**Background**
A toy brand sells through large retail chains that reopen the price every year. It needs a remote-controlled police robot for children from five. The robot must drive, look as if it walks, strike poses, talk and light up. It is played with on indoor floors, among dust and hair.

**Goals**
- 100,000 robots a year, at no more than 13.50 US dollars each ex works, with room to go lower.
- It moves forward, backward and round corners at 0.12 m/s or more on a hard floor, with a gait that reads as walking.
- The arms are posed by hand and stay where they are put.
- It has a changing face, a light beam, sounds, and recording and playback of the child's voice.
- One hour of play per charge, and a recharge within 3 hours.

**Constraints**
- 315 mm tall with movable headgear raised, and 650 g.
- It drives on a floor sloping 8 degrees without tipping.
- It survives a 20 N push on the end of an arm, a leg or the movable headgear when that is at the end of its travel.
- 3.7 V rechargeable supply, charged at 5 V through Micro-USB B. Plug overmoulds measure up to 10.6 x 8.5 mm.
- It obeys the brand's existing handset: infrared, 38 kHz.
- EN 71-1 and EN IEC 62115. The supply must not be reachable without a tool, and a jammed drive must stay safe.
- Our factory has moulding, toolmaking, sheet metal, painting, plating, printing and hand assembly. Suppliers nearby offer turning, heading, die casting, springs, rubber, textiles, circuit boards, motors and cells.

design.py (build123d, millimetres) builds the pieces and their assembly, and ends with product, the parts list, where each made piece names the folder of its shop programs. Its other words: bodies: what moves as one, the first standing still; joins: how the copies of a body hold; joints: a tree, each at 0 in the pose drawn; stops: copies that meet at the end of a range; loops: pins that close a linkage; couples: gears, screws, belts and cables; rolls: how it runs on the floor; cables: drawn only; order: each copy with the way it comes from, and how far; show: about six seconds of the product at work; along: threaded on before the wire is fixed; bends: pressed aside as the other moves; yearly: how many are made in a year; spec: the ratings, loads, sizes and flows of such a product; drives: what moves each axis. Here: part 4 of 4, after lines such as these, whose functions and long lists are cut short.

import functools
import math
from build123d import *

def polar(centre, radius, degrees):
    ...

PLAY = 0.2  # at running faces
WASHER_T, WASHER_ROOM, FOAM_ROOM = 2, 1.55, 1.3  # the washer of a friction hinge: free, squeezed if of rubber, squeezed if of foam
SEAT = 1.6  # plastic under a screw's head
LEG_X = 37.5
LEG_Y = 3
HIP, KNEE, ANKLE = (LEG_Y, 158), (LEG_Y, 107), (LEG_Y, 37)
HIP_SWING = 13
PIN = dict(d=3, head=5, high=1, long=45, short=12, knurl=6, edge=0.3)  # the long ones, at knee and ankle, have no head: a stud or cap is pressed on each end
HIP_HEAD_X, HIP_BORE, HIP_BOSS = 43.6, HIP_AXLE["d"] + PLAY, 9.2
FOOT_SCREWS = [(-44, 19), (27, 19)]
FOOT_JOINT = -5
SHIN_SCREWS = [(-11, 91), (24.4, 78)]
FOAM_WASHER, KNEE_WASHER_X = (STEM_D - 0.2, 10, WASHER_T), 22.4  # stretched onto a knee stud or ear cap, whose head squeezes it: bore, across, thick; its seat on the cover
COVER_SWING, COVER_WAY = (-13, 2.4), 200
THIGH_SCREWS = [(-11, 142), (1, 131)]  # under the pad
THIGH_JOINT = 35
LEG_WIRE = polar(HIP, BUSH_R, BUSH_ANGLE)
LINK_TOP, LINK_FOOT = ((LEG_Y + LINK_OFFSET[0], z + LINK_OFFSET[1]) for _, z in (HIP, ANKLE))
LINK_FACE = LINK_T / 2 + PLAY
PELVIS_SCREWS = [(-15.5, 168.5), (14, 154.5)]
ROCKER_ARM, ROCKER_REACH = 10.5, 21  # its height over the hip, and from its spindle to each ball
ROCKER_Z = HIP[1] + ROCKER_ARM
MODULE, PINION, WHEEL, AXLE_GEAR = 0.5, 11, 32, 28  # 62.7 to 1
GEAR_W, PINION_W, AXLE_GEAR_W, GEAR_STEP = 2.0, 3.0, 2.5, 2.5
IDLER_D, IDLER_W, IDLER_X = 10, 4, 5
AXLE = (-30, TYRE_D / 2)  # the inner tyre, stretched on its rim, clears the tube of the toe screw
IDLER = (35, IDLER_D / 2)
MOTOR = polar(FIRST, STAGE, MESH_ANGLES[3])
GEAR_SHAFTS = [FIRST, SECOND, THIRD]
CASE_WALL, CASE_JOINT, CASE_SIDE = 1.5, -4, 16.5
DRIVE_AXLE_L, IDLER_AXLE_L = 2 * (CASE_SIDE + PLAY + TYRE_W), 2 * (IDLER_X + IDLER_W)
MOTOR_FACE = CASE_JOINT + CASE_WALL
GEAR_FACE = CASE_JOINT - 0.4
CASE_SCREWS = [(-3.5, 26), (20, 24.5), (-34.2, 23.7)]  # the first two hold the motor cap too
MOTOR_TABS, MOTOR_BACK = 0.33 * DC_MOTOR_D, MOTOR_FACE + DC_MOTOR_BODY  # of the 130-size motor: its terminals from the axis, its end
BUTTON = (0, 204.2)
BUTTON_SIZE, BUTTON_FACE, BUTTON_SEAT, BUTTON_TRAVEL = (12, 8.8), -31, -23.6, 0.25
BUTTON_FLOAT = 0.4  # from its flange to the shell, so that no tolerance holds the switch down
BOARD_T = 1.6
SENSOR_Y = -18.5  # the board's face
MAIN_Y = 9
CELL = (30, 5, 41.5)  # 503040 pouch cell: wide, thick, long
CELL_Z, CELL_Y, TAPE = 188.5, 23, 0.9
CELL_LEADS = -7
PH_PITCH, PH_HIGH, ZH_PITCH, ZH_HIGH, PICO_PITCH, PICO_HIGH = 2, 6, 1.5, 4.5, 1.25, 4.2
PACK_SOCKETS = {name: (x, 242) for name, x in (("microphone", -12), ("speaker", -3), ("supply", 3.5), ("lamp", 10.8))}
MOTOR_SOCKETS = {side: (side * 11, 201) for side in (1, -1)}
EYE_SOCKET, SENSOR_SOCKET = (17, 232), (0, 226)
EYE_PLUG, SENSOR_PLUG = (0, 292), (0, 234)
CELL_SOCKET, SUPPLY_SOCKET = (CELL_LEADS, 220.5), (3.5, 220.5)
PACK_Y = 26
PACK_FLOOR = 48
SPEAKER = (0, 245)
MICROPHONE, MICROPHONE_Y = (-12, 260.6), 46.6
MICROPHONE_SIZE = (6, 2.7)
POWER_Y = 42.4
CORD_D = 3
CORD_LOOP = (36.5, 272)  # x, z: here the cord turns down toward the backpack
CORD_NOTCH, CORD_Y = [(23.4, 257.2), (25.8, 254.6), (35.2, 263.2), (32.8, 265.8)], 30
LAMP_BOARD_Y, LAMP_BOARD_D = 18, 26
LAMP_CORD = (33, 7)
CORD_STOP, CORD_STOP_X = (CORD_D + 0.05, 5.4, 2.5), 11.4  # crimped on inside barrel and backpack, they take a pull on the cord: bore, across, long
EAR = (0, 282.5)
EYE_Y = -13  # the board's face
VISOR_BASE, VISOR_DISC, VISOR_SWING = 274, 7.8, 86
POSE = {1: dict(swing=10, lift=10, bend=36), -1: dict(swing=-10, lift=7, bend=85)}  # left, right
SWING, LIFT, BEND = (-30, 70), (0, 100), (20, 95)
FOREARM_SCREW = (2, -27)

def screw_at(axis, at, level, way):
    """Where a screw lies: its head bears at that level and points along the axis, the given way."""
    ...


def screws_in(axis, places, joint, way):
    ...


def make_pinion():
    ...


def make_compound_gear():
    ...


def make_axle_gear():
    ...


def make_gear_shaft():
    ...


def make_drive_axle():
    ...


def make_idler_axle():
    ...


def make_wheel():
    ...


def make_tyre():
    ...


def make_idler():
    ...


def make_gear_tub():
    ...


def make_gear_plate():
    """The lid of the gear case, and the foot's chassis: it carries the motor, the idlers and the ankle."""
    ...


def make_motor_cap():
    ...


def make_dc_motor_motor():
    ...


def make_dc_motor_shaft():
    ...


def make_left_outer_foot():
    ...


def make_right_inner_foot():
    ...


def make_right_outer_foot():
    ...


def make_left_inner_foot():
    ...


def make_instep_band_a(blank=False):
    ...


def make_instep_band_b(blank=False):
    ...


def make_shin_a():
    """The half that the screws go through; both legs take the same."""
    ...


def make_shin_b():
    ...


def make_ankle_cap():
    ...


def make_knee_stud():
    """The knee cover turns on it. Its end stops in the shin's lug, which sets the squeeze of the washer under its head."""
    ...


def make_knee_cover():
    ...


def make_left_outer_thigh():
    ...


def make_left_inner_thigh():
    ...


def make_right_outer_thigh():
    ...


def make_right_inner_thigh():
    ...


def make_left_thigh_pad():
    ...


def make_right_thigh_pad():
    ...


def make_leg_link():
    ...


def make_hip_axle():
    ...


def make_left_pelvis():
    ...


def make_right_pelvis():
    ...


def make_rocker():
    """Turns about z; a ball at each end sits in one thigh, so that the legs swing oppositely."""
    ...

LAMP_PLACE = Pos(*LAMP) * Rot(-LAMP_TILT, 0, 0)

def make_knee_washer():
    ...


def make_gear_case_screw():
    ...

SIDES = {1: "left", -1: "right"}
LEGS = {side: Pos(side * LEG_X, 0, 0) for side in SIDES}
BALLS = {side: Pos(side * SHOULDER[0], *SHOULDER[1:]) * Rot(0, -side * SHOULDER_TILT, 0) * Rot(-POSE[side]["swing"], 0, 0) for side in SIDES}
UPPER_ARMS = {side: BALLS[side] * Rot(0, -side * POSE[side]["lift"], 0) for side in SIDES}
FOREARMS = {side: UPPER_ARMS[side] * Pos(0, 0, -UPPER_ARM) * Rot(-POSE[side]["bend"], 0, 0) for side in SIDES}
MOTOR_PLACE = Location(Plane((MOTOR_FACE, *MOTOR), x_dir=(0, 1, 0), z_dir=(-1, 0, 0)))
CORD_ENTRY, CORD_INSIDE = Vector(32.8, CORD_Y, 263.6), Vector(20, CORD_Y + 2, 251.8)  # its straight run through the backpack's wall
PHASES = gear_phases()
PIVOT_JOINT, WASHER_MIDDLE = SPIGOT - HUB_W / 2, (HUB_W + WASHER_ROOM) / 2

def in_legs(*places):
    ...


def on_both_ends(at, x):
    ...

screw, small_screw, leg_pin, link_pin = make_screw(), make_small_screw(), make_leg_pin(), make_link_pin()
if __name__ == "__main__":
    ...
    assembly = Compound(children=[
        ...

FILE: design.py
        *[FOREARMS[side] * screw_at("x", at, -side * (joint + SEAT), -side) * screw for side in SIDES for at, joint in (((0, 0), PIVOT_JOINT), (FOREARM_SCREW, 0))],  # Forearm screw

        Location() * make_left_pelvis(),  # Left pelvis-1
        Location() * make_right_pelvis(),  # Right pelvis-1
        Pos(0, LEG_Y, ROCKER_Z) * make_rocker(),  # Rocker-1
        *[place * small_screw for place in screws_in("x", PELVIS_SCREWS, 0, 1)],  # Pelvis screw
        Location() * make_left_outer_thigh(),  # Left outer thigh-1
        Location() * make_left_inner_thigh(),  # Left inner thigh-1
        Location() * make_right_outer_thigh(),  # Right outer thigh-1
        Location() * make_right_inner_thigh(),  # Right inner thigh-1
        Location() * make_left_thigh_pad(),  # Left thigh pad-1
        Location() * make_right_thigh_pad(),  # Right thigh pad-1
        *[place * screw for side in SIDES for place in screws_in("x", THIGH_SCREWS, side * THIGH_JOINT, side)],  # Thigh screw
        *[leg * make_leg_link() for leg in LEGS.values()],  # Leg link
        *[leg * make_knee_cover() for leg in LEGS.values()],  # Knee cover
        *[place * make_knee_stud() for place in in_legs(*(Pos(0, *KNEE) * Rot(0, turn, 0) for turn in (0, 180)))],  # Knee stud
        *[place * make_knee_washer() for place in in_legs(*(screw_at("x", KNEE, way * (KNEE_WASHER_X + FOAM_ROOM / 2), way) for way in SIDES))],  # Knee washer
        *[leg * make_shin_a() for leg in LEGS.values()],  # Shin a
        *[leg * make_shin_b() for leg in LEGS.values()],  # Shin b
        *[place * screw for place in in_legs(*screws_in("x", SHIN_SCREWS, 0, 1))],  # Shin screw
        *[place * make_ankle_cap() for place in on_both_ends(ANKLE, 0)],  # Ankle cap
        *[place * leg_pin for place in in_legs(*(screw_at("x", at, -PIN["long"] / 2, 1) for at in (KNEE, ANKLE)))],  # Leg pin
        screw_at("x", HIP, HIP_HEAD_X, 1) * make_hip_axle(),  # Hip axle-1
        *[leg * screw_at("x", at, way * LINK_FACE, way) * link_pin for side, leg in LEGS.items() for at, way in ((LINK_TOP, side), (LINK_FOOT, 1))],  # Link pin

        LEGS[1] * make_left_outer_foot(),  # Left outer foot-1
        LEGS[1] * make_left_inner_foot(),  # Left inner foot-1
        LEGS[-1] * make_right_outer_foot(),  # Right outer foot-1
        LEGS[-1] * make_right_inner_foot(),  # Right inner foot-1
        *[leg * make_instep_band_a() for leg in LEGS.values()],  # Instep band a
        *[leg * make_instep_band_b() for leg in LEGS.values()],  # Instep band b
        *[leg * place * screw for side, leg in LEGS.items() for place in screws_in("x", FOOT_SCREWS, side * FOOT_JOINT, -side)],  # Foot screw
        *[leg * make_gear_tub() for leg in LEGS.values()],  # Gear tub
        *[leg * make_gear_plate() for leg in LEGS.values()],  # Gear plate
        *[leg * make_motor_cap() for leg in LEGS.values()],  # Motor cap
        *[place * make_dc_motor_motor() for place in in_legs(MOTOR_PLACE)],  # Motor
        *[place * make_dc_motor_shaft() for place in in_legs(MOTOR_PLACE)],  # Motor shaft
        *[place * make_pinion() for place in in_legs(Pos(GEAR_FACE + 0.1, *MOTOR))],  # Pinion
        *[place * make_compound_gear() for place in in_legs(*(Pos(GEAR_FACE - k * GEAR_STEP, *at) * Rot(PHASES[k + 1], 0, 0) for k, at in enumerate(GEAR_SHAFTS)))],  # Compound gear
        *[place * make_axle_gear() for place in in_legs(Pos(GEAR_FACE - 3 * GEAR_STEP, *AXLE) * Rot(PHASES[-1], 0, 0))],  # Axle gear
        *[place * make_gear_shaft() for place in in_legs(*(screw_at("x", at, -CASE_SIDE, 1) for at in GEAR_SHAFTS))],  # Gear shaft
        *[place * make_drive_axle() for place in in_legs(screw_at("x", AXLE, -DRIVE_AXLE_L / 2, 1))],  # Drive axle
        *[place * make_idler_axle() for place in in_legs(screw_at("x", IDLER, -IDLER_AXLE_L / 2, 1))],  # Idler axle
        *[place * make_wheel() for place in on_both_ends(AXLE, CASE_SIDE + PLAY)],  # Wheel
        *[place * make_tyre() for place in on_both_ends(AXLE, CASE_SIDE + PLAY)],  # Tyre
        *[place * make_idler() for place in on_both_ends(IDLER, IDLER_X)],  # Idler
        *[place * make_gear_case_screw() for place in in_legs(*(screw_at("x", at, MOTOR_FACE + flange, 1) for at, flange in zip(CASE_SCREWS, (1.2, 1.2, 0))))],  # Gear case screw
    ])


# ================================================================ the product
def made(material, finish, *names, **words):
    return {name: {"folder": name.lower().replace(" ", "_"), "material": material, "finish": finish, **words} for name in names}


def bought(what, *names, **words):
    return {name: {"bought": what, **words} for name in names}


def handed(*names):
    return [f"{side} {name}" for name in names for side in ("Left", "Right")]


MOTOR_NAME = "small brushed DC motor 130, 3.7 V, 13000 rpm, 1 A stalled, knurled shaft"
SPEAKER_NAME = "small loudspeaker 28 x 5, 8 ohm, 0.5 W"
SWITCH_NAME = "SMD tact switch PTS645, 6 x 6, 5 high, 12 V 50 mA, 1.6 N"
PIECES = {
    **made("ABS", "white plastic", "Front torso", "Rear torso", "Front helmet", "Rear helmet", "Shin a", "Shin b", "Motor cap", "Wheel", "Speaker clamp",
           *handed("front shoulder", "rear shoulder", "outer forearm", "inner forearm", "pelvis", "outer thigh", "inner thigh", "outer foot", "inner foot")),
    **made("ABS", "#12358a plastic", "Backpack", "Backpack front", "Inner barrel", "Outer barrel", "Bezel", "Ear cap", "Shoulder cap", "Leg link", *handed("thigh pad")),
    **made("ABS", "#1458b0 plastic", "Ankle cap", "Knee stud", *handed("hand guard")),
    **made("ABS", "#1458b0 plastic", "Instep band a", "Instep band b", set=True),
    **made("ABS", "black plastic", "Port sleeve", "Receiver sleeve", "Power button", "Eye mask", "Arm link", *handed("hand")),
    **made("ABS", "black plastic", "Badge", set=True),
    **made("ABS", "dark grey plastic", "Back panel", *handed("belly panel"), set=True),
    **made("ABS", "silver paint", "Chest plate", "Mouth vent", set=True),
    **made("ABS", "chrome", "Reflector"),
    **made("PC", "#0a62b4 clear plastic", "Visor", "Knee cover"),
    **made("PC", "#0a62b4 clear plastic", "Blue lens", set=True),
    **made("PC", "#c8101e clear plastic", "Red lens", set=True),
    **made("PC", "#1c2430 clear plastic", "Eye window"),
    **made("PC", "clear", "Lamp lens"),
    **made("acetal (POM)", "white plastic", "Compound gear", "Axle gear", "Idler", "Rocker"),
    **made("acetal (POM)", "white plastic", "Detent ring", flexible=True),
    **made("PA6", "white plastic", "Pinion", "Gear tub", "Gear plate"),
    **made("TPE", "black rubber", "Tyre"),
    **made("cold-heading steel C10C", "zinc steel", "Leg pin", "Link pin", "Gear shaft", "Drive axle", "Idler axle"),
    **made("cold-heading steel C10C", "zinc steel", "Visor pin", folder="leg_pin"),
    **made("bolt steel 23MnB4", "zinc steel", "Hip axle"),
    **made("FR4", "green", "Main board", "Power board", "Lamp board"),
    **made("FR4", "black", "Sensor board", "Eye board"),
    **bought("TAPPING 2.6x8", *(f"{place} screw" for place in ("Torso", "Shoulder", "Forearm", "Thigh", "Shin", "Foot"))),
    **bought("TAPPING 2.3x7", *(f"{place} screw" for place in ("Sensor board", "Main board", "Power board", "Eye board", "Speaker", "Barrel", "Helmet", "Ball", "Pelvis"))),
    **bought("TAPPING 2.6x10", "Mount screw", "Backpack screw"),
    **bought("TAPPING 2.3x8", "Gear case screw"),
    **bought("flat rubber washer 8.2 x 11 x 2, NBR, 50 Shore A", "Friction washer", material="rubber NBR", finish="black rubber", grams=0.1),
    **bought("flat foam washer 6.2 x 10 x 2, EVA", "Visor washer", "Knee washer", material="foam", finish="black foam", grams=0.01),
    **bought("crimp sleeve for 3 mm cord, 5.4 x 2.5", "Cord stop", material="aluminium", finish="aluminium", grams=0.1),
    **bought(MOTOR_NAME, "Motor", material="steel", finish="zinc steel", grams=16.6),
    **bought(MOTOR_NAME, "Motor shaft", material="steel", finish="steel", grams=0.27),
    **bought("lithium polymer pouch cell 503040, 3.7 V, 600 mAh, with protection board, thermistor and leads", "Cell", material="foil pouch, lithium polymer", finish="silver foil", grams=13),
    **bought("double-sided foam tape 20 x 25 x 0.9", "Foam tape", material="foam", finish="white foam", grams=0.1),
    **bought(SPEAKER_NAME, "Speaker basket", material="zinc steel", finish="zinc steel", grams=5.2),
    **bought(SPEAKER_NAME, "Speaker cone", material="paper or polyester film", finish="black", grams=0.16, flexible=True),
    **bought(SPEAKER_NAME, "Speaker gasket", material="grey board", finish="grey", grams=0.08),
    **bought(SPEAKER_NAME, "Speaker terminals", material="epoxy board with solder pads", finish="green", grams=0.03),
    **bought("electret microphone 6027, 1.5 to 5 V, 0.5 mA, with leads", "Microphone", material="aluminium", finish="aluminium", grams=0.2),
    **bought("infrared receiver module TSOP34838, 38 kHz, 2.5 to 5.5 V, 0.5 mA, legs bent", "Infrared receiver", material="epoxy", finish="black plastic", grams=0.35),
    **bought(SWITCH_NAME, "Tact switch", material="PA6", finish="black plastic", grams=0.2),
    **bought(SWITCH_NAME, "Switch plunger", material="PA6", finish="black plastic", grams=0.03),
}


def own(side, name, count=1):
    """One side's copies of a piece: the left side's come first. A name that begins with a small letter is a handed piece."""
    if name[0].islower():
        return [f"{SIDES[side].capitalize()} {name}-1"]
    return [f"{name}-{k + 1 + (count if side < 0 else 0)}" for k in range(count)]


def numbered(name, count):
    return [f"{name}-{k + 1}" for k in range(count)]


def point(place, *at):
    return list((place * Pos(*at)).position)


def heading(place, *way):
    return list(Vector(point(place, *way)) - place.position)


def hinge(name, on, at, axis=(1, 0, 0), moves=None, **words):
    return {"name": name, "type": "hinge", "on": on, "moves": moves or name, "at": list(at), "axis": list(axis), **words}


def put(copies, way=None, travel=30):
    return {"put": [copies] if isinstance(copies, str) else copies, **({"from": list(way), "travel": travel} if way else {})}


def group(name, *steps):
    return {"group": name, "steps": list(steps)}


def fit(name, way, travel, *steps):
    """Builds a group aside, and puts it in."""
    return group(name, *steps), put(f"@{name}", way, travel)


def wire(d, finish, *corners):
    """A cable along straight runs with round bends. A corner is (x, y, z); a body's name before it holds for the corners that follow."""
    body, path, through = "torso", [], []
    for corner in corners:
        if isinstance(corner, str):
            body = corner
        else:
            path.append((body, Vector(corner)))
    for k, ((first, a), (last, b)) in enumerate(zip(path, path[1:])):
        way, ends = (b - a).normalized(), (k > 0, k < len(path) - 2)
        bend = min((b - a).length / max(sum(ends), 1), 5 * d)
        for body, at in ((first, a + way * bend * ends[0]), (last, b - way * bend * ends[1])):
            if not through or (at - Vector(through[-1][1])).length > 1:
                through.append([body, list(at), list(way)])
    return {"d": d, "finish": finish, "through": through}


def harness(colours, pitch, *corners):
    """Cores side by side along x."""
    shifted = lambda k: [(x + (k - (len(colours) - 1) / 2) * pitch, y, z) for x, y, z in corners]
    return [wire(0.8, f"{colour} plastic", *shifted(k)) for k, colour in enumerate(colours)]


def wire_pair(pitch, *corners):
    return harness(("black", "red"), pitch, *corners)


def on_board(at, y):
    return at[0], y, at[1]


RIGHT, LEFT, FRONT, REAR, ABOVE = (-1, 0, 0), (1, 0, 0), (0, -1, 0), (0, 1, 0), (0, 0, 1)
REDUCTIONS = [WHEEL / PINION] * 3 + [AXLE_GEAR / PINION]
CHILD_PUSH = 20  # N, on the end of a limb that is at its stop
RATIO, EFFICIENCY = math.prod(REDUCTIONS), 0.65
MOTOR_RATED, MOTOR_LIMITED, MOTOR_RPM = 0.0005, 0.001, 8400  # N m at 0.3 A, N m at the driver's limit, speed at 0.3 A behind the driver's 1.3 ohm
NEAR_LANE, FAR_LANE = -1.5, -8.5  # y of the service loops in the chest
BODIES, JOINS, JOINTS, STOPS, LOOPS, COUPLES, DRIVES, WHEELS, BENDS, LIMBS, LEG_WIRES = {"torso": ["Front torso-1"]}, [], [], [], [], [], [], [], [], [], []


def add_leg(side):
    s, x, out, inward = SIDES[side], side * LEG_X, (side, 0, 0), (-side, 0, 0)
    one = lambda name: own(side, name)[0]
    knee_pin, ankle_pin = own(side, "Leg pin", 2)
    top_pin, foot_pin = own(side, "Link pin", 2)
    gears, shafts = (own(side, name, 3) for name in ("Compound gear", "Gear shaft"))
    wheels, tyres, idlers, caps, studs, washers = (own(side, name, 2) for name in ("Wheel", "Tyre", "Idler", "Ankle cap", "Knee stud", "Knee washer"))
    halves, bands, shins = [one("outer foot"), one("inner foot")][::side], [one("Instep band a"), one("Instep band b")], [one("Shin a"), one("Shin b")]
    BODIES.update({
        f"{s} thigh": [one("outer thigh"), one("inner thigh"), one("thigh pad"), *own(side, "Thigh screw", 2)],
        f"{s} shin": [*shins, *own(side, "Shin screw", 2), knee_pin, ankle_pin, *caps, *studs, *washers],
        f"{s} knee cover": [one("Knee cover")],
        f"{s} link": [one("Leg link")],
        f"{s} foot": [*halves, *bands, *own(side, "Foot screw", 2), *map(one, ("Gear tub", "Gear plate", "Motor cap", "Motor")), *shafts, *own(side, "Gear case screw", 3), foot_pin],
        f"{s} rotor": [one("Motor shaft"), one("Pinion")],
        **{f"{s} gear {k + 1}": [gear] for k, gear in enumerate(gears)},
        f"{s} wheels": [one("Drive axle"), one("Axle gear"), *wheels, *tyres],
        f"{s} idlers": [one("Idler axle"), *idlers]})
    pressed = [(top_pin, one("pelvis")), *((stud, knee_pin) for stud in studs), *((cap, ankle_pin) for cap in caps), (foot_pin, one("Gear plate")), (one("Pinion"), one("Motor shaft")),
               *zip(tyres, wheels), *((shaft, one("Gear tub")) for shaft in shafts),
               *((piece, one("Drive axle")) for piece in (one("Axle gear"), *wheels)), *((idler, one("Idler axle")) for idler in idlers)]
    JOINS.extend([*([a, b, "press"] for a, b in pressed), *([a, b, "stake"] for a, b in zip(bands, halves)), [one("thigh pad"), one("outer thigh"), "snap"]])
    train = [f"{s} rotor", *(f"{s} gear {k + 1}" for k in range(3)), f"{s} wheels"]
    JOINTS.extend([
        hinge(f"{s} hip", "torso", (x, *HIP), moves=f"{s} thigh", range=[-HIP_SWING, HIP_SWING], holds_by="load"),
        hinge(f"{s} knee", f"{s} thigh", (x, *KNEE), moves=f"{s} shin"),
        hinge(f"{s} ankle", f"{s} shin", (x, *ANKLE), moves=f"{s} foot"),
        hinge(f"{s} link", "torso", (x, *LINK_TOP)),
        hinge(f"{s} knee cover", f"{s} shin", (x, *KNEE), range=list(COVER_SWING), holds_by=[washers[0], one("Knee cover")]),
        *(hinge(name, f"{s} foot", (x, *at)) for name, at in zip([*train, f"{s} idlers"], [MOTOR, *GEAR_SHAFTS, AXLE, IDLER]))])
    STOPS.extend({"joint": f"{s} hip", "at": way * HIP_SWING, "between": [one("inner thigh"), one("pelvis")]} for way in (1, -1))
    STOPS.extend({"joint": f"{s} knee cover", "at": end, "between": [one("Knee cover"), other]} for end, other in zip(COVER_SWING, (one("inner thigh"), shins[0])))
    LOOPS.extend([{"between": [f"{s} link", f"{s} foot"], "at": [x, *LINK_FOOT], "axis": [1, 0, 0]},
                  {"between": [f"{s} link", f"{s} shin"], "type": "slot", "at": [x, *KNEE], "axis": [1, 0, 0], "along": [0, 0, 1]}])
    meshing = [one("Pinion"), *gears, one("Axle gear")]
    COUPLES.extend({"follows": train[k], "drive": train[k + 1], "ratio": -ratio, "between": meshing[k:k + 2]} for k, ratio in reversed(list(enumerate(REDUCTIONS))))
    DRIVES.append({"joint": f"{s} wheels", "by": [one("Motor"), one("Motor shaft")], "rated": round(MOTOR_RATED * RATIO * EFFICIENCY, 3), "peak": round(MOTOR_LIMITED * RATIO * EFFICIENCY, 3), "speed": round(MOTOR_RPM * 6 / RATIO)})
    WHEELS.extend([[f"{s} wheels", *tyres], [f"{s} idlers", *idlers]])
    LIMBS.append(group(
        f"{s} leg",
        put(one("Gear tub")), put(shafts, LEFT),
        *fit(f"{s} axle", LEFT, 45, put(one("Drive axle")), put(one("Axle gear"), RIGHT)), *(put(gear, LEFT) for gear in gears[::-1]),
        *fit(f"{s} chassis", LEFT, 45, put(one("Gear plate")), put([one("Motor"), one("Motor shaft")], LEFT), put(one("Pinion"), RIGHT)),
        put(one("Motor cap"), LEFT), put(own(side, "Gear case screw", 3), LEFT), put(one("Idler axle"), LEFT, 45),
        *(put(piece, way) for pieces in (wheels, tyres, idlers) for piece, way in zip(pieces, (LEFT, RIGHT))),
        put(one("Leg link"), LEFT), put(foot_pin, LEFT),
        put(one("inner thigh"), inward), put(one("outer thigh"), out), put(own(side, "Thigh screw", 2), out),
        put(shins[1], RIGHT, 40), put(shins[0], LEFT, 40), put(own(side, "Shin screw", 2), LEFT, 40),
        *fit(f"{s} ankle pin", LEFT, 60, put(caps[0]), put(ankle_pin, RIGHT)), put(caps[1], RIGHT),
        put(one("Knee cover"), (0, *polar((0, 0), 1, COVER_WAY)), 45),
        *fit(f"{s} knee pin", LEFT, 60, put(studs[0]), put(washers[0], RIGHT), put(knee_pin, RIGHT)), *fit(f"{s} knee stud", RIGHT, 30, put(studs[1]), put(washers[1], LEFT)),
        *(step for k, way in enumerate((LEFT, RIGHT)) for step in fit(f"{s} foot half {k + 1}", way, 45, put(halves[k]), put(bands[k], way, 40))), put(own(side, "Foot screw", 2), inward, 40)))
    socket, tab = MOTOR_SOCKETS[side], x + MOTOR_BACK + 2.3
    for way, colour in ((-1, "red"), (1, "black")):
        pin, lane, y = socket[0] + way * ZH_PITCH / 2, side * 30 + way * 0.6, LEG_WIRE[0] + way * 0.5
        last = [(tab, -6, MOTOR[1]), (tab, MOTOR[0] - MOTOR_TABS - 0.2, MOTOR[1])] if way < 0 else [(tab, -6, 19.5), (tab, MOTOR[0] + MOTOR_TABS, 19.5), (tab, MOTOR[0] + MOTOR_TABS, MOTOR[1] + 1)]
        LEG_WIRES.append(wire(0.8, f"{colour} plastic", (pin, MAIN_Y - ZH_HIGH, socket[1]), (pin, NEAR_LANE, socket[1]), (pin, NEAR_LANE, 233), (pin, FAR_LANE, 233), (pin, FAR_LANE, 194), (side * 4 + way * 0.6, y, 184),
                              f"{s} thigh", (side * 4 + way * 0.6, y, LEG_WIRE[1]), (lane, y, LEG_WIRE[1]), (lane, -4.5, 142), (lane, -4, 109), f"{s} shin", (lane, 1.5, 98), (lane, 0, 84), (x + 13 + way * 0.6, -6, 58), (x + 13 + way * 0.6, -12, 38),
                              f"{s} foot", (x + 14 + way * 0.6, -13, 21 + way), *last))

def add_arm(side):
    s, ball, upper, fore = SIDES[side], BALLS[side], UPPER_ARMS[side], FOREARMS[side]
    one, pose = lambda name: own(side, name)[0], POSE[side]
    shoulder_washer, elbow_washer = own(side, "Friction washer", 2)
    span = lambda ends, key: [end - pose[key] for end in ends]
    BODIES.update({
        f"{s} shoulder": [*map(one, ("front shoulder", "rear shoulder", "Shoulder cap", "Detent ring", "Shoulder screw", "Ball screw")), shoulder_washer],
        f"{s} upper arm": [one("Arm link")],
        f"{s} forearm": [*map(one, ("outer forearm", "inner forearm", "hand", "hand guard")), *own(side, "Forearm screw", 2), elbow_washer]})
    JOINS.extend([one("Shoulder cap"), one(half), "snap"] for half in ("front shoulder", "rear shoulder"))
    JOINTS.extend([
        hinge(f"{s} swing", "torso", ball.position, heading(ball, *RIGHT), f"{s} shoulder", range=span(SWING, "swing"), holds_by=[one("Detent ring"), "Front torso-1"]),
        hinge(f"{s} lift", f"{s} shoulder", ball.position, heading(ball, 0, -side, 0), f"{s} upper arm", range=span(LIFT, "lift"), holds_by=[shoulder_washer, one("Arm link")]),
        hinge(f"{s} elbow", f"{s} upper arm", fore.position, heading(upper, *RIGHT), f"{s} forearm", range=span(BEND, "bend"), holds_by=[elbow_washer, one("Arm link")])])
    STOPS.extend({"joint": f"{s} {joint}", "at": end, "between": between} for joint, ends, pairs in (
        ("swing", span(SWING, "swing"), ([one("rear shoulder"), "Rear torso-1"], [one("front shoulder"), "Front torso-1"])),
        ("lift", span(LIFT, "lift"), [[one("Arm link"), one("front shoulder")]] * 2),
        ("elbow", span(BEND, "bend"), [[one("outer forearm"), one("Arm link")]] * 2)) for end, between in zip(ends, pairs))
    BENDS.extend([one("Detent ring"), half] for half in ("Front torso-1", "Rear torso-1"))
    out, inward = heading(fore, side, 0, 0), heading(fore, -side, 0, 0)
    LIMBS.append(group(
        f"{s} arm",
        put(one("inner forearm")), put(elbow_washer, out), put(one("Arm link"), out), *fit(f"{s} hand", out, 50, put(one("hand")), put(one("hand guard"), out, 40)),
        put(one("outer forearm"), out), put(own(side, "Forearm screw", 2), inward),
        *fit(f"{s} ball", heading(ball, *REAR), 30, put(one("rear shoulder")), put(shoulder_washer, heading(ball, *FRONT))),
        put(one("front shoulder"), heading(ball, *FRONT)), put([one("Shoulder screw"), one("Ball screw")], heading(ball, *REAR)),
        put(one("Detent ring"), heading(ball, -side, 0, 0), 15)))


for side in SIDES:
    add_leg(side)
    add_arm(side)
BODIES["right thigh"].append("Hip axle-1")
BODIES.update({"rocker": ["Rocker-1"], "visor": ["Visor-1"], "button": ["Power button-1", "Switch plunger-1"]})  # the button only lies on the plunger, which stays behind as the button floats
JOINTS += [hinge("rocker", "torso", (0, LEG_Y, ROCKER_Z), ABOVE),
           hinge("visor", "torso", (0, *EAR), range=[0, VISOR_SWING], holds_by=["Visor washer-1", "Visor-1"]),
           {"name": "button", "type": "slide", "on": "torso", "moves": "button", "at": on_board(BUTTON, BUTTON_FACE), "axis": REAR, "range": [-BUTTON_FLOAT, BUTTON_TRAVEL]}]
STOPS += [*({"joint": "visor", "at": end, "between": ["Visor-1", "Front helmet-1"]} for end in (0, VISOR_SWING)),
          {"joint": "button", "at": -BUTTON_FLOAT, "between": ["Power button-1", "Front torso-1"]}, {"joint": "button", "at": BUTTON_TRAVEL, "between": ["Switch plunger-1", "Tact switch-1"]}]
LOOPS += [{"between": [f"{s} thigh", "rocker"], "type": "slot", "at": [side * ROCKER_REACH, LEG_Y, ROCKER_Z], "axis": [side * ROCKER_REACH, 0, ROCKER_ARM], "along": [-side * ROCKER_ARM, 0, ROCKER_REACH]} for side, s in SIDES.items()]
CHEST_TRIM = ["Chest plate-1", "Badge-1", "Blue lens-1", "Red lens-1", "Left belly panel-1", "Right belly panel-1"]
STAKED = {"Front torso-1": CHEST_TRIM, "Rear torso-1": ["Back panel-1"], "Front helmet-1": ["Mouth vent-1"]}
JOINS += [[piece, base, "stake"] for base, pieces in STAKED.items() for piece in pieces]
JOINS += [*(["Foam tape-1", piece, "glue"] for piece in ("Cell-1", "Rear torso-1")), *([piece, "Sensor board-1", "solder"] for piece in ("Tact switch-1", "Infrared receiver-1")),
          *([cap, "Visor pin-1", "press"] for cap in numbered("Ear cap", 2)), ["Hip axle-1", "Right outer thigh-1", "press"]]

ORDER = [
    put("Front torso-1"), *(put(piece, FRONT) for piece in CHEST_TRIM), put([*numbered("Port sleeve", 2), "Receiver sleeve-1", "Power button-1"], REAR, 40),
    *fit("sensors", REAR, 30, put("Sensor board-1"), put(["Tact switch-1", "Switch plunger-1"], FRONT), put("Infrared receiver-1", FRONT)), put(numbered("Sensor board screw", 3), REAR),
    *fit("head", REAR, 45, put("Front helmet-1"), put("Mouth vent-1", FRONT), put("Eye window-1", REAR, 40),
         *fit("eyes", REAR, 30, put("Eye board-1"), put("Eye mask-1", FRONT)), put(numbered("Eye board screw", 3), REAR),
         put("Rear helmet-1", REAR), put(numbered("Helmet screw", 2), REAR, 40), put("Visor-1", ABOVE, 45),
         *fit("left ear", LEFT, 60, put("Ear cap-1"), put("Visor washer-1", RIGHT), put("Visor pin-1", RIGHT)), *fit("right ear", RIGHT, 30, put("Ear cap-2"), put("Visor washer-2", LEFT))),
    *(step for limb in LIMBS[1::2] for step in (limb, put("@" + limb["group"], REAR, 120))),
    # Each motor comes with its plugged lead, which goes through the bush while the thigh is open, and through its half of the pelvis before that is shut
    *fit("legs", REAR, 90, *LIMBS[::2], put("Right pelvis-1"), put("Rocker-1", LEFT), put("Left pelvis-1", LEFT), put(numbered("Pelvis screw", 2), LEFT),
         *(step for side, s in SIDES.items() for step in (put(f"@{s} leg", (side, 0, 0), 45), put(own(side, "Link pin", 2)[0], (side, 0, 0)))),
         put("Hip axle-1", LEFT, 100), *(put(own(side, "thigh pad"), (side, 0, 0)) for side in SIDES)),
    # Back and backpack are plugged in while they stand off by their travel: every lead has a service loop for that
    *fit("back", REAR, 45, put("Rear torso-1"), put("Back panel-1", REAR), put("Foam tape-1", FRONT), put("Cell-1", FRONT), put("Main board-1", FRONT), put(numbered("Main board screw", 4), FRONT)),
    put(numbered("Torso screw", 6), REAR, 50), *(put(own(side, "Shoulder cap"), heading(BALLS[side], *ABOVE), 25) for side in SIDES),
    *fit("pack", REAR, 45, put("Backpack-1"), put([f"Speaker {part}-1" for part in ("basket", "cone", "gasket", "terminals")], FRONT), put(["Microphone-1", "Power board-1"], FRONT),
         put("Speaker clamp-1", FRONT), put(numbered("Speaker screw", 2) + numbered("Power board screw", 2), FRONT),
         *fit("searchlight", heading(LAMP_PLACE, *ABOVE), 30, put("Inner barrel-1"), put("Cord stop-1", RIGHT),
              *fit("optics", RIGHT, 40, put("Bezel-1"), *(put(name, heading(LAMP_PLACE, *REAR)) for name in ("Lamp lens-1", "Reflector-1", "Lamp board-1"))),
              put("Outer barrel-1", RIGHT), put("Barrel screw-1", RIGHT)),
         put(numbered("Mount screw", 2), RIGHT), put("Cord stop-2", FRONT), put("Backpack front-1", FRONT, 40)),
    put(numbered("Backpack screw", 3), REAR, 40)]

# Supply: the cell (3.7 V, 600 mAh; plus, thermistor and minus) feeds the power board, which holds its 2 A fuse, the 5 V USB charger (0.28 A, from 3 to 45 C)
#   and the slide switch that cuts everything. Plugging in the charger cuts everything too.
# Switched cell rail (1.6 A at most, on plugs and leads for 2 A), by the supply pair to the main board:
#   a dual H-bridge with dead time for the motors (0.3 A each running; one pair down each leg). It limits each to 0.5 A, which is 1 W in a jammed motor;
#   the controller reads both currents and stops a motor that stays at the limit for a second. There are no brakes or encoders;
#   a transistor for the speaker (0.3 A; speaker pair) and one for the searchlight (40 mA; black two-core cord);
#   the eye board with its matrix driver (0.15 A; 4-way flat cable through the neck);
#   the sensor board: infrared receiver, both emitters, lens LEDs and the power button (60 mA; 8-way flat cable).
# 3.0 V rail (30 mA), from the main board's regulator: controller, flash memory and microphone (microphone pair).
# The leads end in keyed plugs, and a bead of hot melt anchors each soldered end; neither is drawn
PACK_NEAR, PACK_FAR, POWER_PLUG = PACK_Y + 4.5, PACK_Y + 11.5, POWER_Y - BOARD_T - PH_HIGH  # y of the service loops in the backpack, and of the power board's plugs
CORD_START = [point(LAMP_PLACE, 0, LAMP_BOARD_Y + BOARD_T, LAMP_CORD[1]), heading(LAMP_PLACE, *REAR)]
CORD_EXIT = point(LAMP_PLACE, CORD_STOP_X - 1.6, *LAMP_CORD)
CORD_WAY = list((CORD_INSIDE - CORD_ENTRY).normalized())


def loop(x, first, last, z):
    """A service loop: along the first lane to z, and back along the other."""
    return (x, first, z), (x, last, z)


def pack_lead(name, pitch, high, turn, *corners):
    """A pair from the backpack, by a loop that turns at that height, to its socket on the main board."""
    socket = PACK_SOCKETS[name]
    return wire_pair(pitch, *corners, *loop(socket[0], PACK_FAR, PACK_NEAR, turn), on_board(socket, PACK_NEAR), on_board(socket, MAIN_Y + BOARD_T + high))


CELL_LANE = CELL_Y - CELL[1] / 2
CABLES = [
    *LEG_WIRES,
    *harness(("black", "yellow", "red"), PH_PITCH, (CELL_LEADS, CELL_LANE, CELL_Z + CELL[2]), (CELL_LEADS, CELL_LANE, 238), (CELL_LEADS, PACK_NEAR, 238), *loop(CELL_LEADS, PACK_NEAR, PACK_FAR, 256),
             (CELL_LEADS, PACK_FAR, 234), (CELL_LEADS, PACK_NEAR, 228), on_board(CELL_SOCKET, PACK_NEAR), on_board(CELL_SOCKET, POWER_PLUG)),
    *pack_lead("supply", PH_PITCH, PH_HIGH, 264, on_board(SUPPLY_SOCKET, POWER_PLUG), on_board(SUPPLY_SOCKET, PACK_NEAR), (SUPPLY_SOCKET[0], PACK_NEAR, 228), (SUPPLY_SOCKET[0], PACK_FAR, 234)),
    *pack_lead("speaker", ZH_PITCH, ZH_HIGH, 264, (0, PACK_FLOOR - 4.9, SPEAKER[1] - 8.8), (0, PACK_FAR, SPEAKER[1] - 8.8), (PACK_SOCKETS["speaker"][0], PACK_FAR, 248)),
    *pack_lead("microphone", PICO_PITCH, PICO_HIGH, 214, on_board(MICROPHONE, MICROPHONE_Y - MICROPHONE_SIZE[1]), on_board(MICROPHONE, PACK_FAR)),
    *pack_lead("lamp", ZH_PITCH, ZH_HIGH, 208, tuple(CORD_INSIDE), tuple(CORD_INSIDE + Vector(CORD_WAY) * 5), (PACK_SOCKETS["lamp"][0], PACK_FAR, 240)),  # the cord's cores
    *harness(["red", "black", "grey", "grey"], ZH_PITCH, on_board(EYE_PLUG, EYE_Y + BOARD_T + ZH_HIGH), on_board(EYE_PLUG, -3.2), (0, -3.2, 249), (EYE_SOCKET[0], FAR_LANE, 235),
             *loop(EYE_SOCKET[0], FAR_LANE, NEAR_LANE, 200), on_board(EYE_SOCKET, NEAR_LANE), on_board(EYE_SOCKET, MAIN_Y - ZH_HIGH)),
    *harness(["red", "black"] + ["grey"] * 6, ZH_PITCH, on_board(SENSOR_PLUG, SENSOR_Y + BOARD_T + ZH_HIGH), on_board(SENSOR_PLUG, FAR_LANE),
             *loop(0, FAR_LANE, NEAR_LANE, 194), on_board(SENSOR_SOCKET, NEAR_LANE), on_board(SENSOR_SOCKET, MAIN_Y - ZH_HIGH)),
    {"d": CORD_D, "finish": "black rubber", "through": [["torso", *through] for through in (
        CORD_START, (CORD_EXIT, LEFT), ((CORD_EXIT[0] + 11, *CORD_EXIT[1:]), LEFT), ((23, 33, 285.5), LEFT), (on_board(CORD_LOOP, CORD_Y), (0, -0.1, -1)),
        (list(CORD_ENTRY), CORD_WAY), (list(CORD_INSIDE), CORD_WAY))]}]

product = {
    "name": "Patrol robot",
    "yearly": 100000,
    "pieces": PIECES,
    "bodies": BODIES,
    "joins": JOINS,
    "joints": JOINTS,
    "stops": STOPS,
    "loops": LOOPS,
    "couples": COUPLES,
    "bends": BENDS,
    "rolls": {"along": FRONT, "wheels": WHEELS},
    "drives": DRIVES,
    "cables": CABLES,
    "order": ORDER,
    "show": [{"move": {"visor": VISOR_SWING, "right swing": 60, "right elbow": -40, "left elbow": 45, "left lift": 45}, "seconds": 1.4},
             {"light": True, "seconds": 0.5},
             {"move": {"left hip": 12, "roll": 40}, "seconds": 0.7},
             {"move": {"left hip": -12, "roll": 100, "left swing": 45, "right lift": 30}, "seconds": 1},
             {"move": {"left hip": 12, "roll": 160}, "seconds": 1},
             {"move": {"left hip": 0, "roll": 220, "visor": 0, "right swing": 0, "right lift": 0, "right elbow": 0, "left swing": 0, "left elbow": 0, "left lift": 0}, "seconds": 1.4}],
    "spec": {"grams": 650, "size": [None, None, 315], "volts": 3.7, "run_hours": 1,
             "loads": [{"joint": joint, "newtons": CHILD_PUSH} for joint in ("left hip", "left swing", "left lift", "left elbow", "visor")]},
}
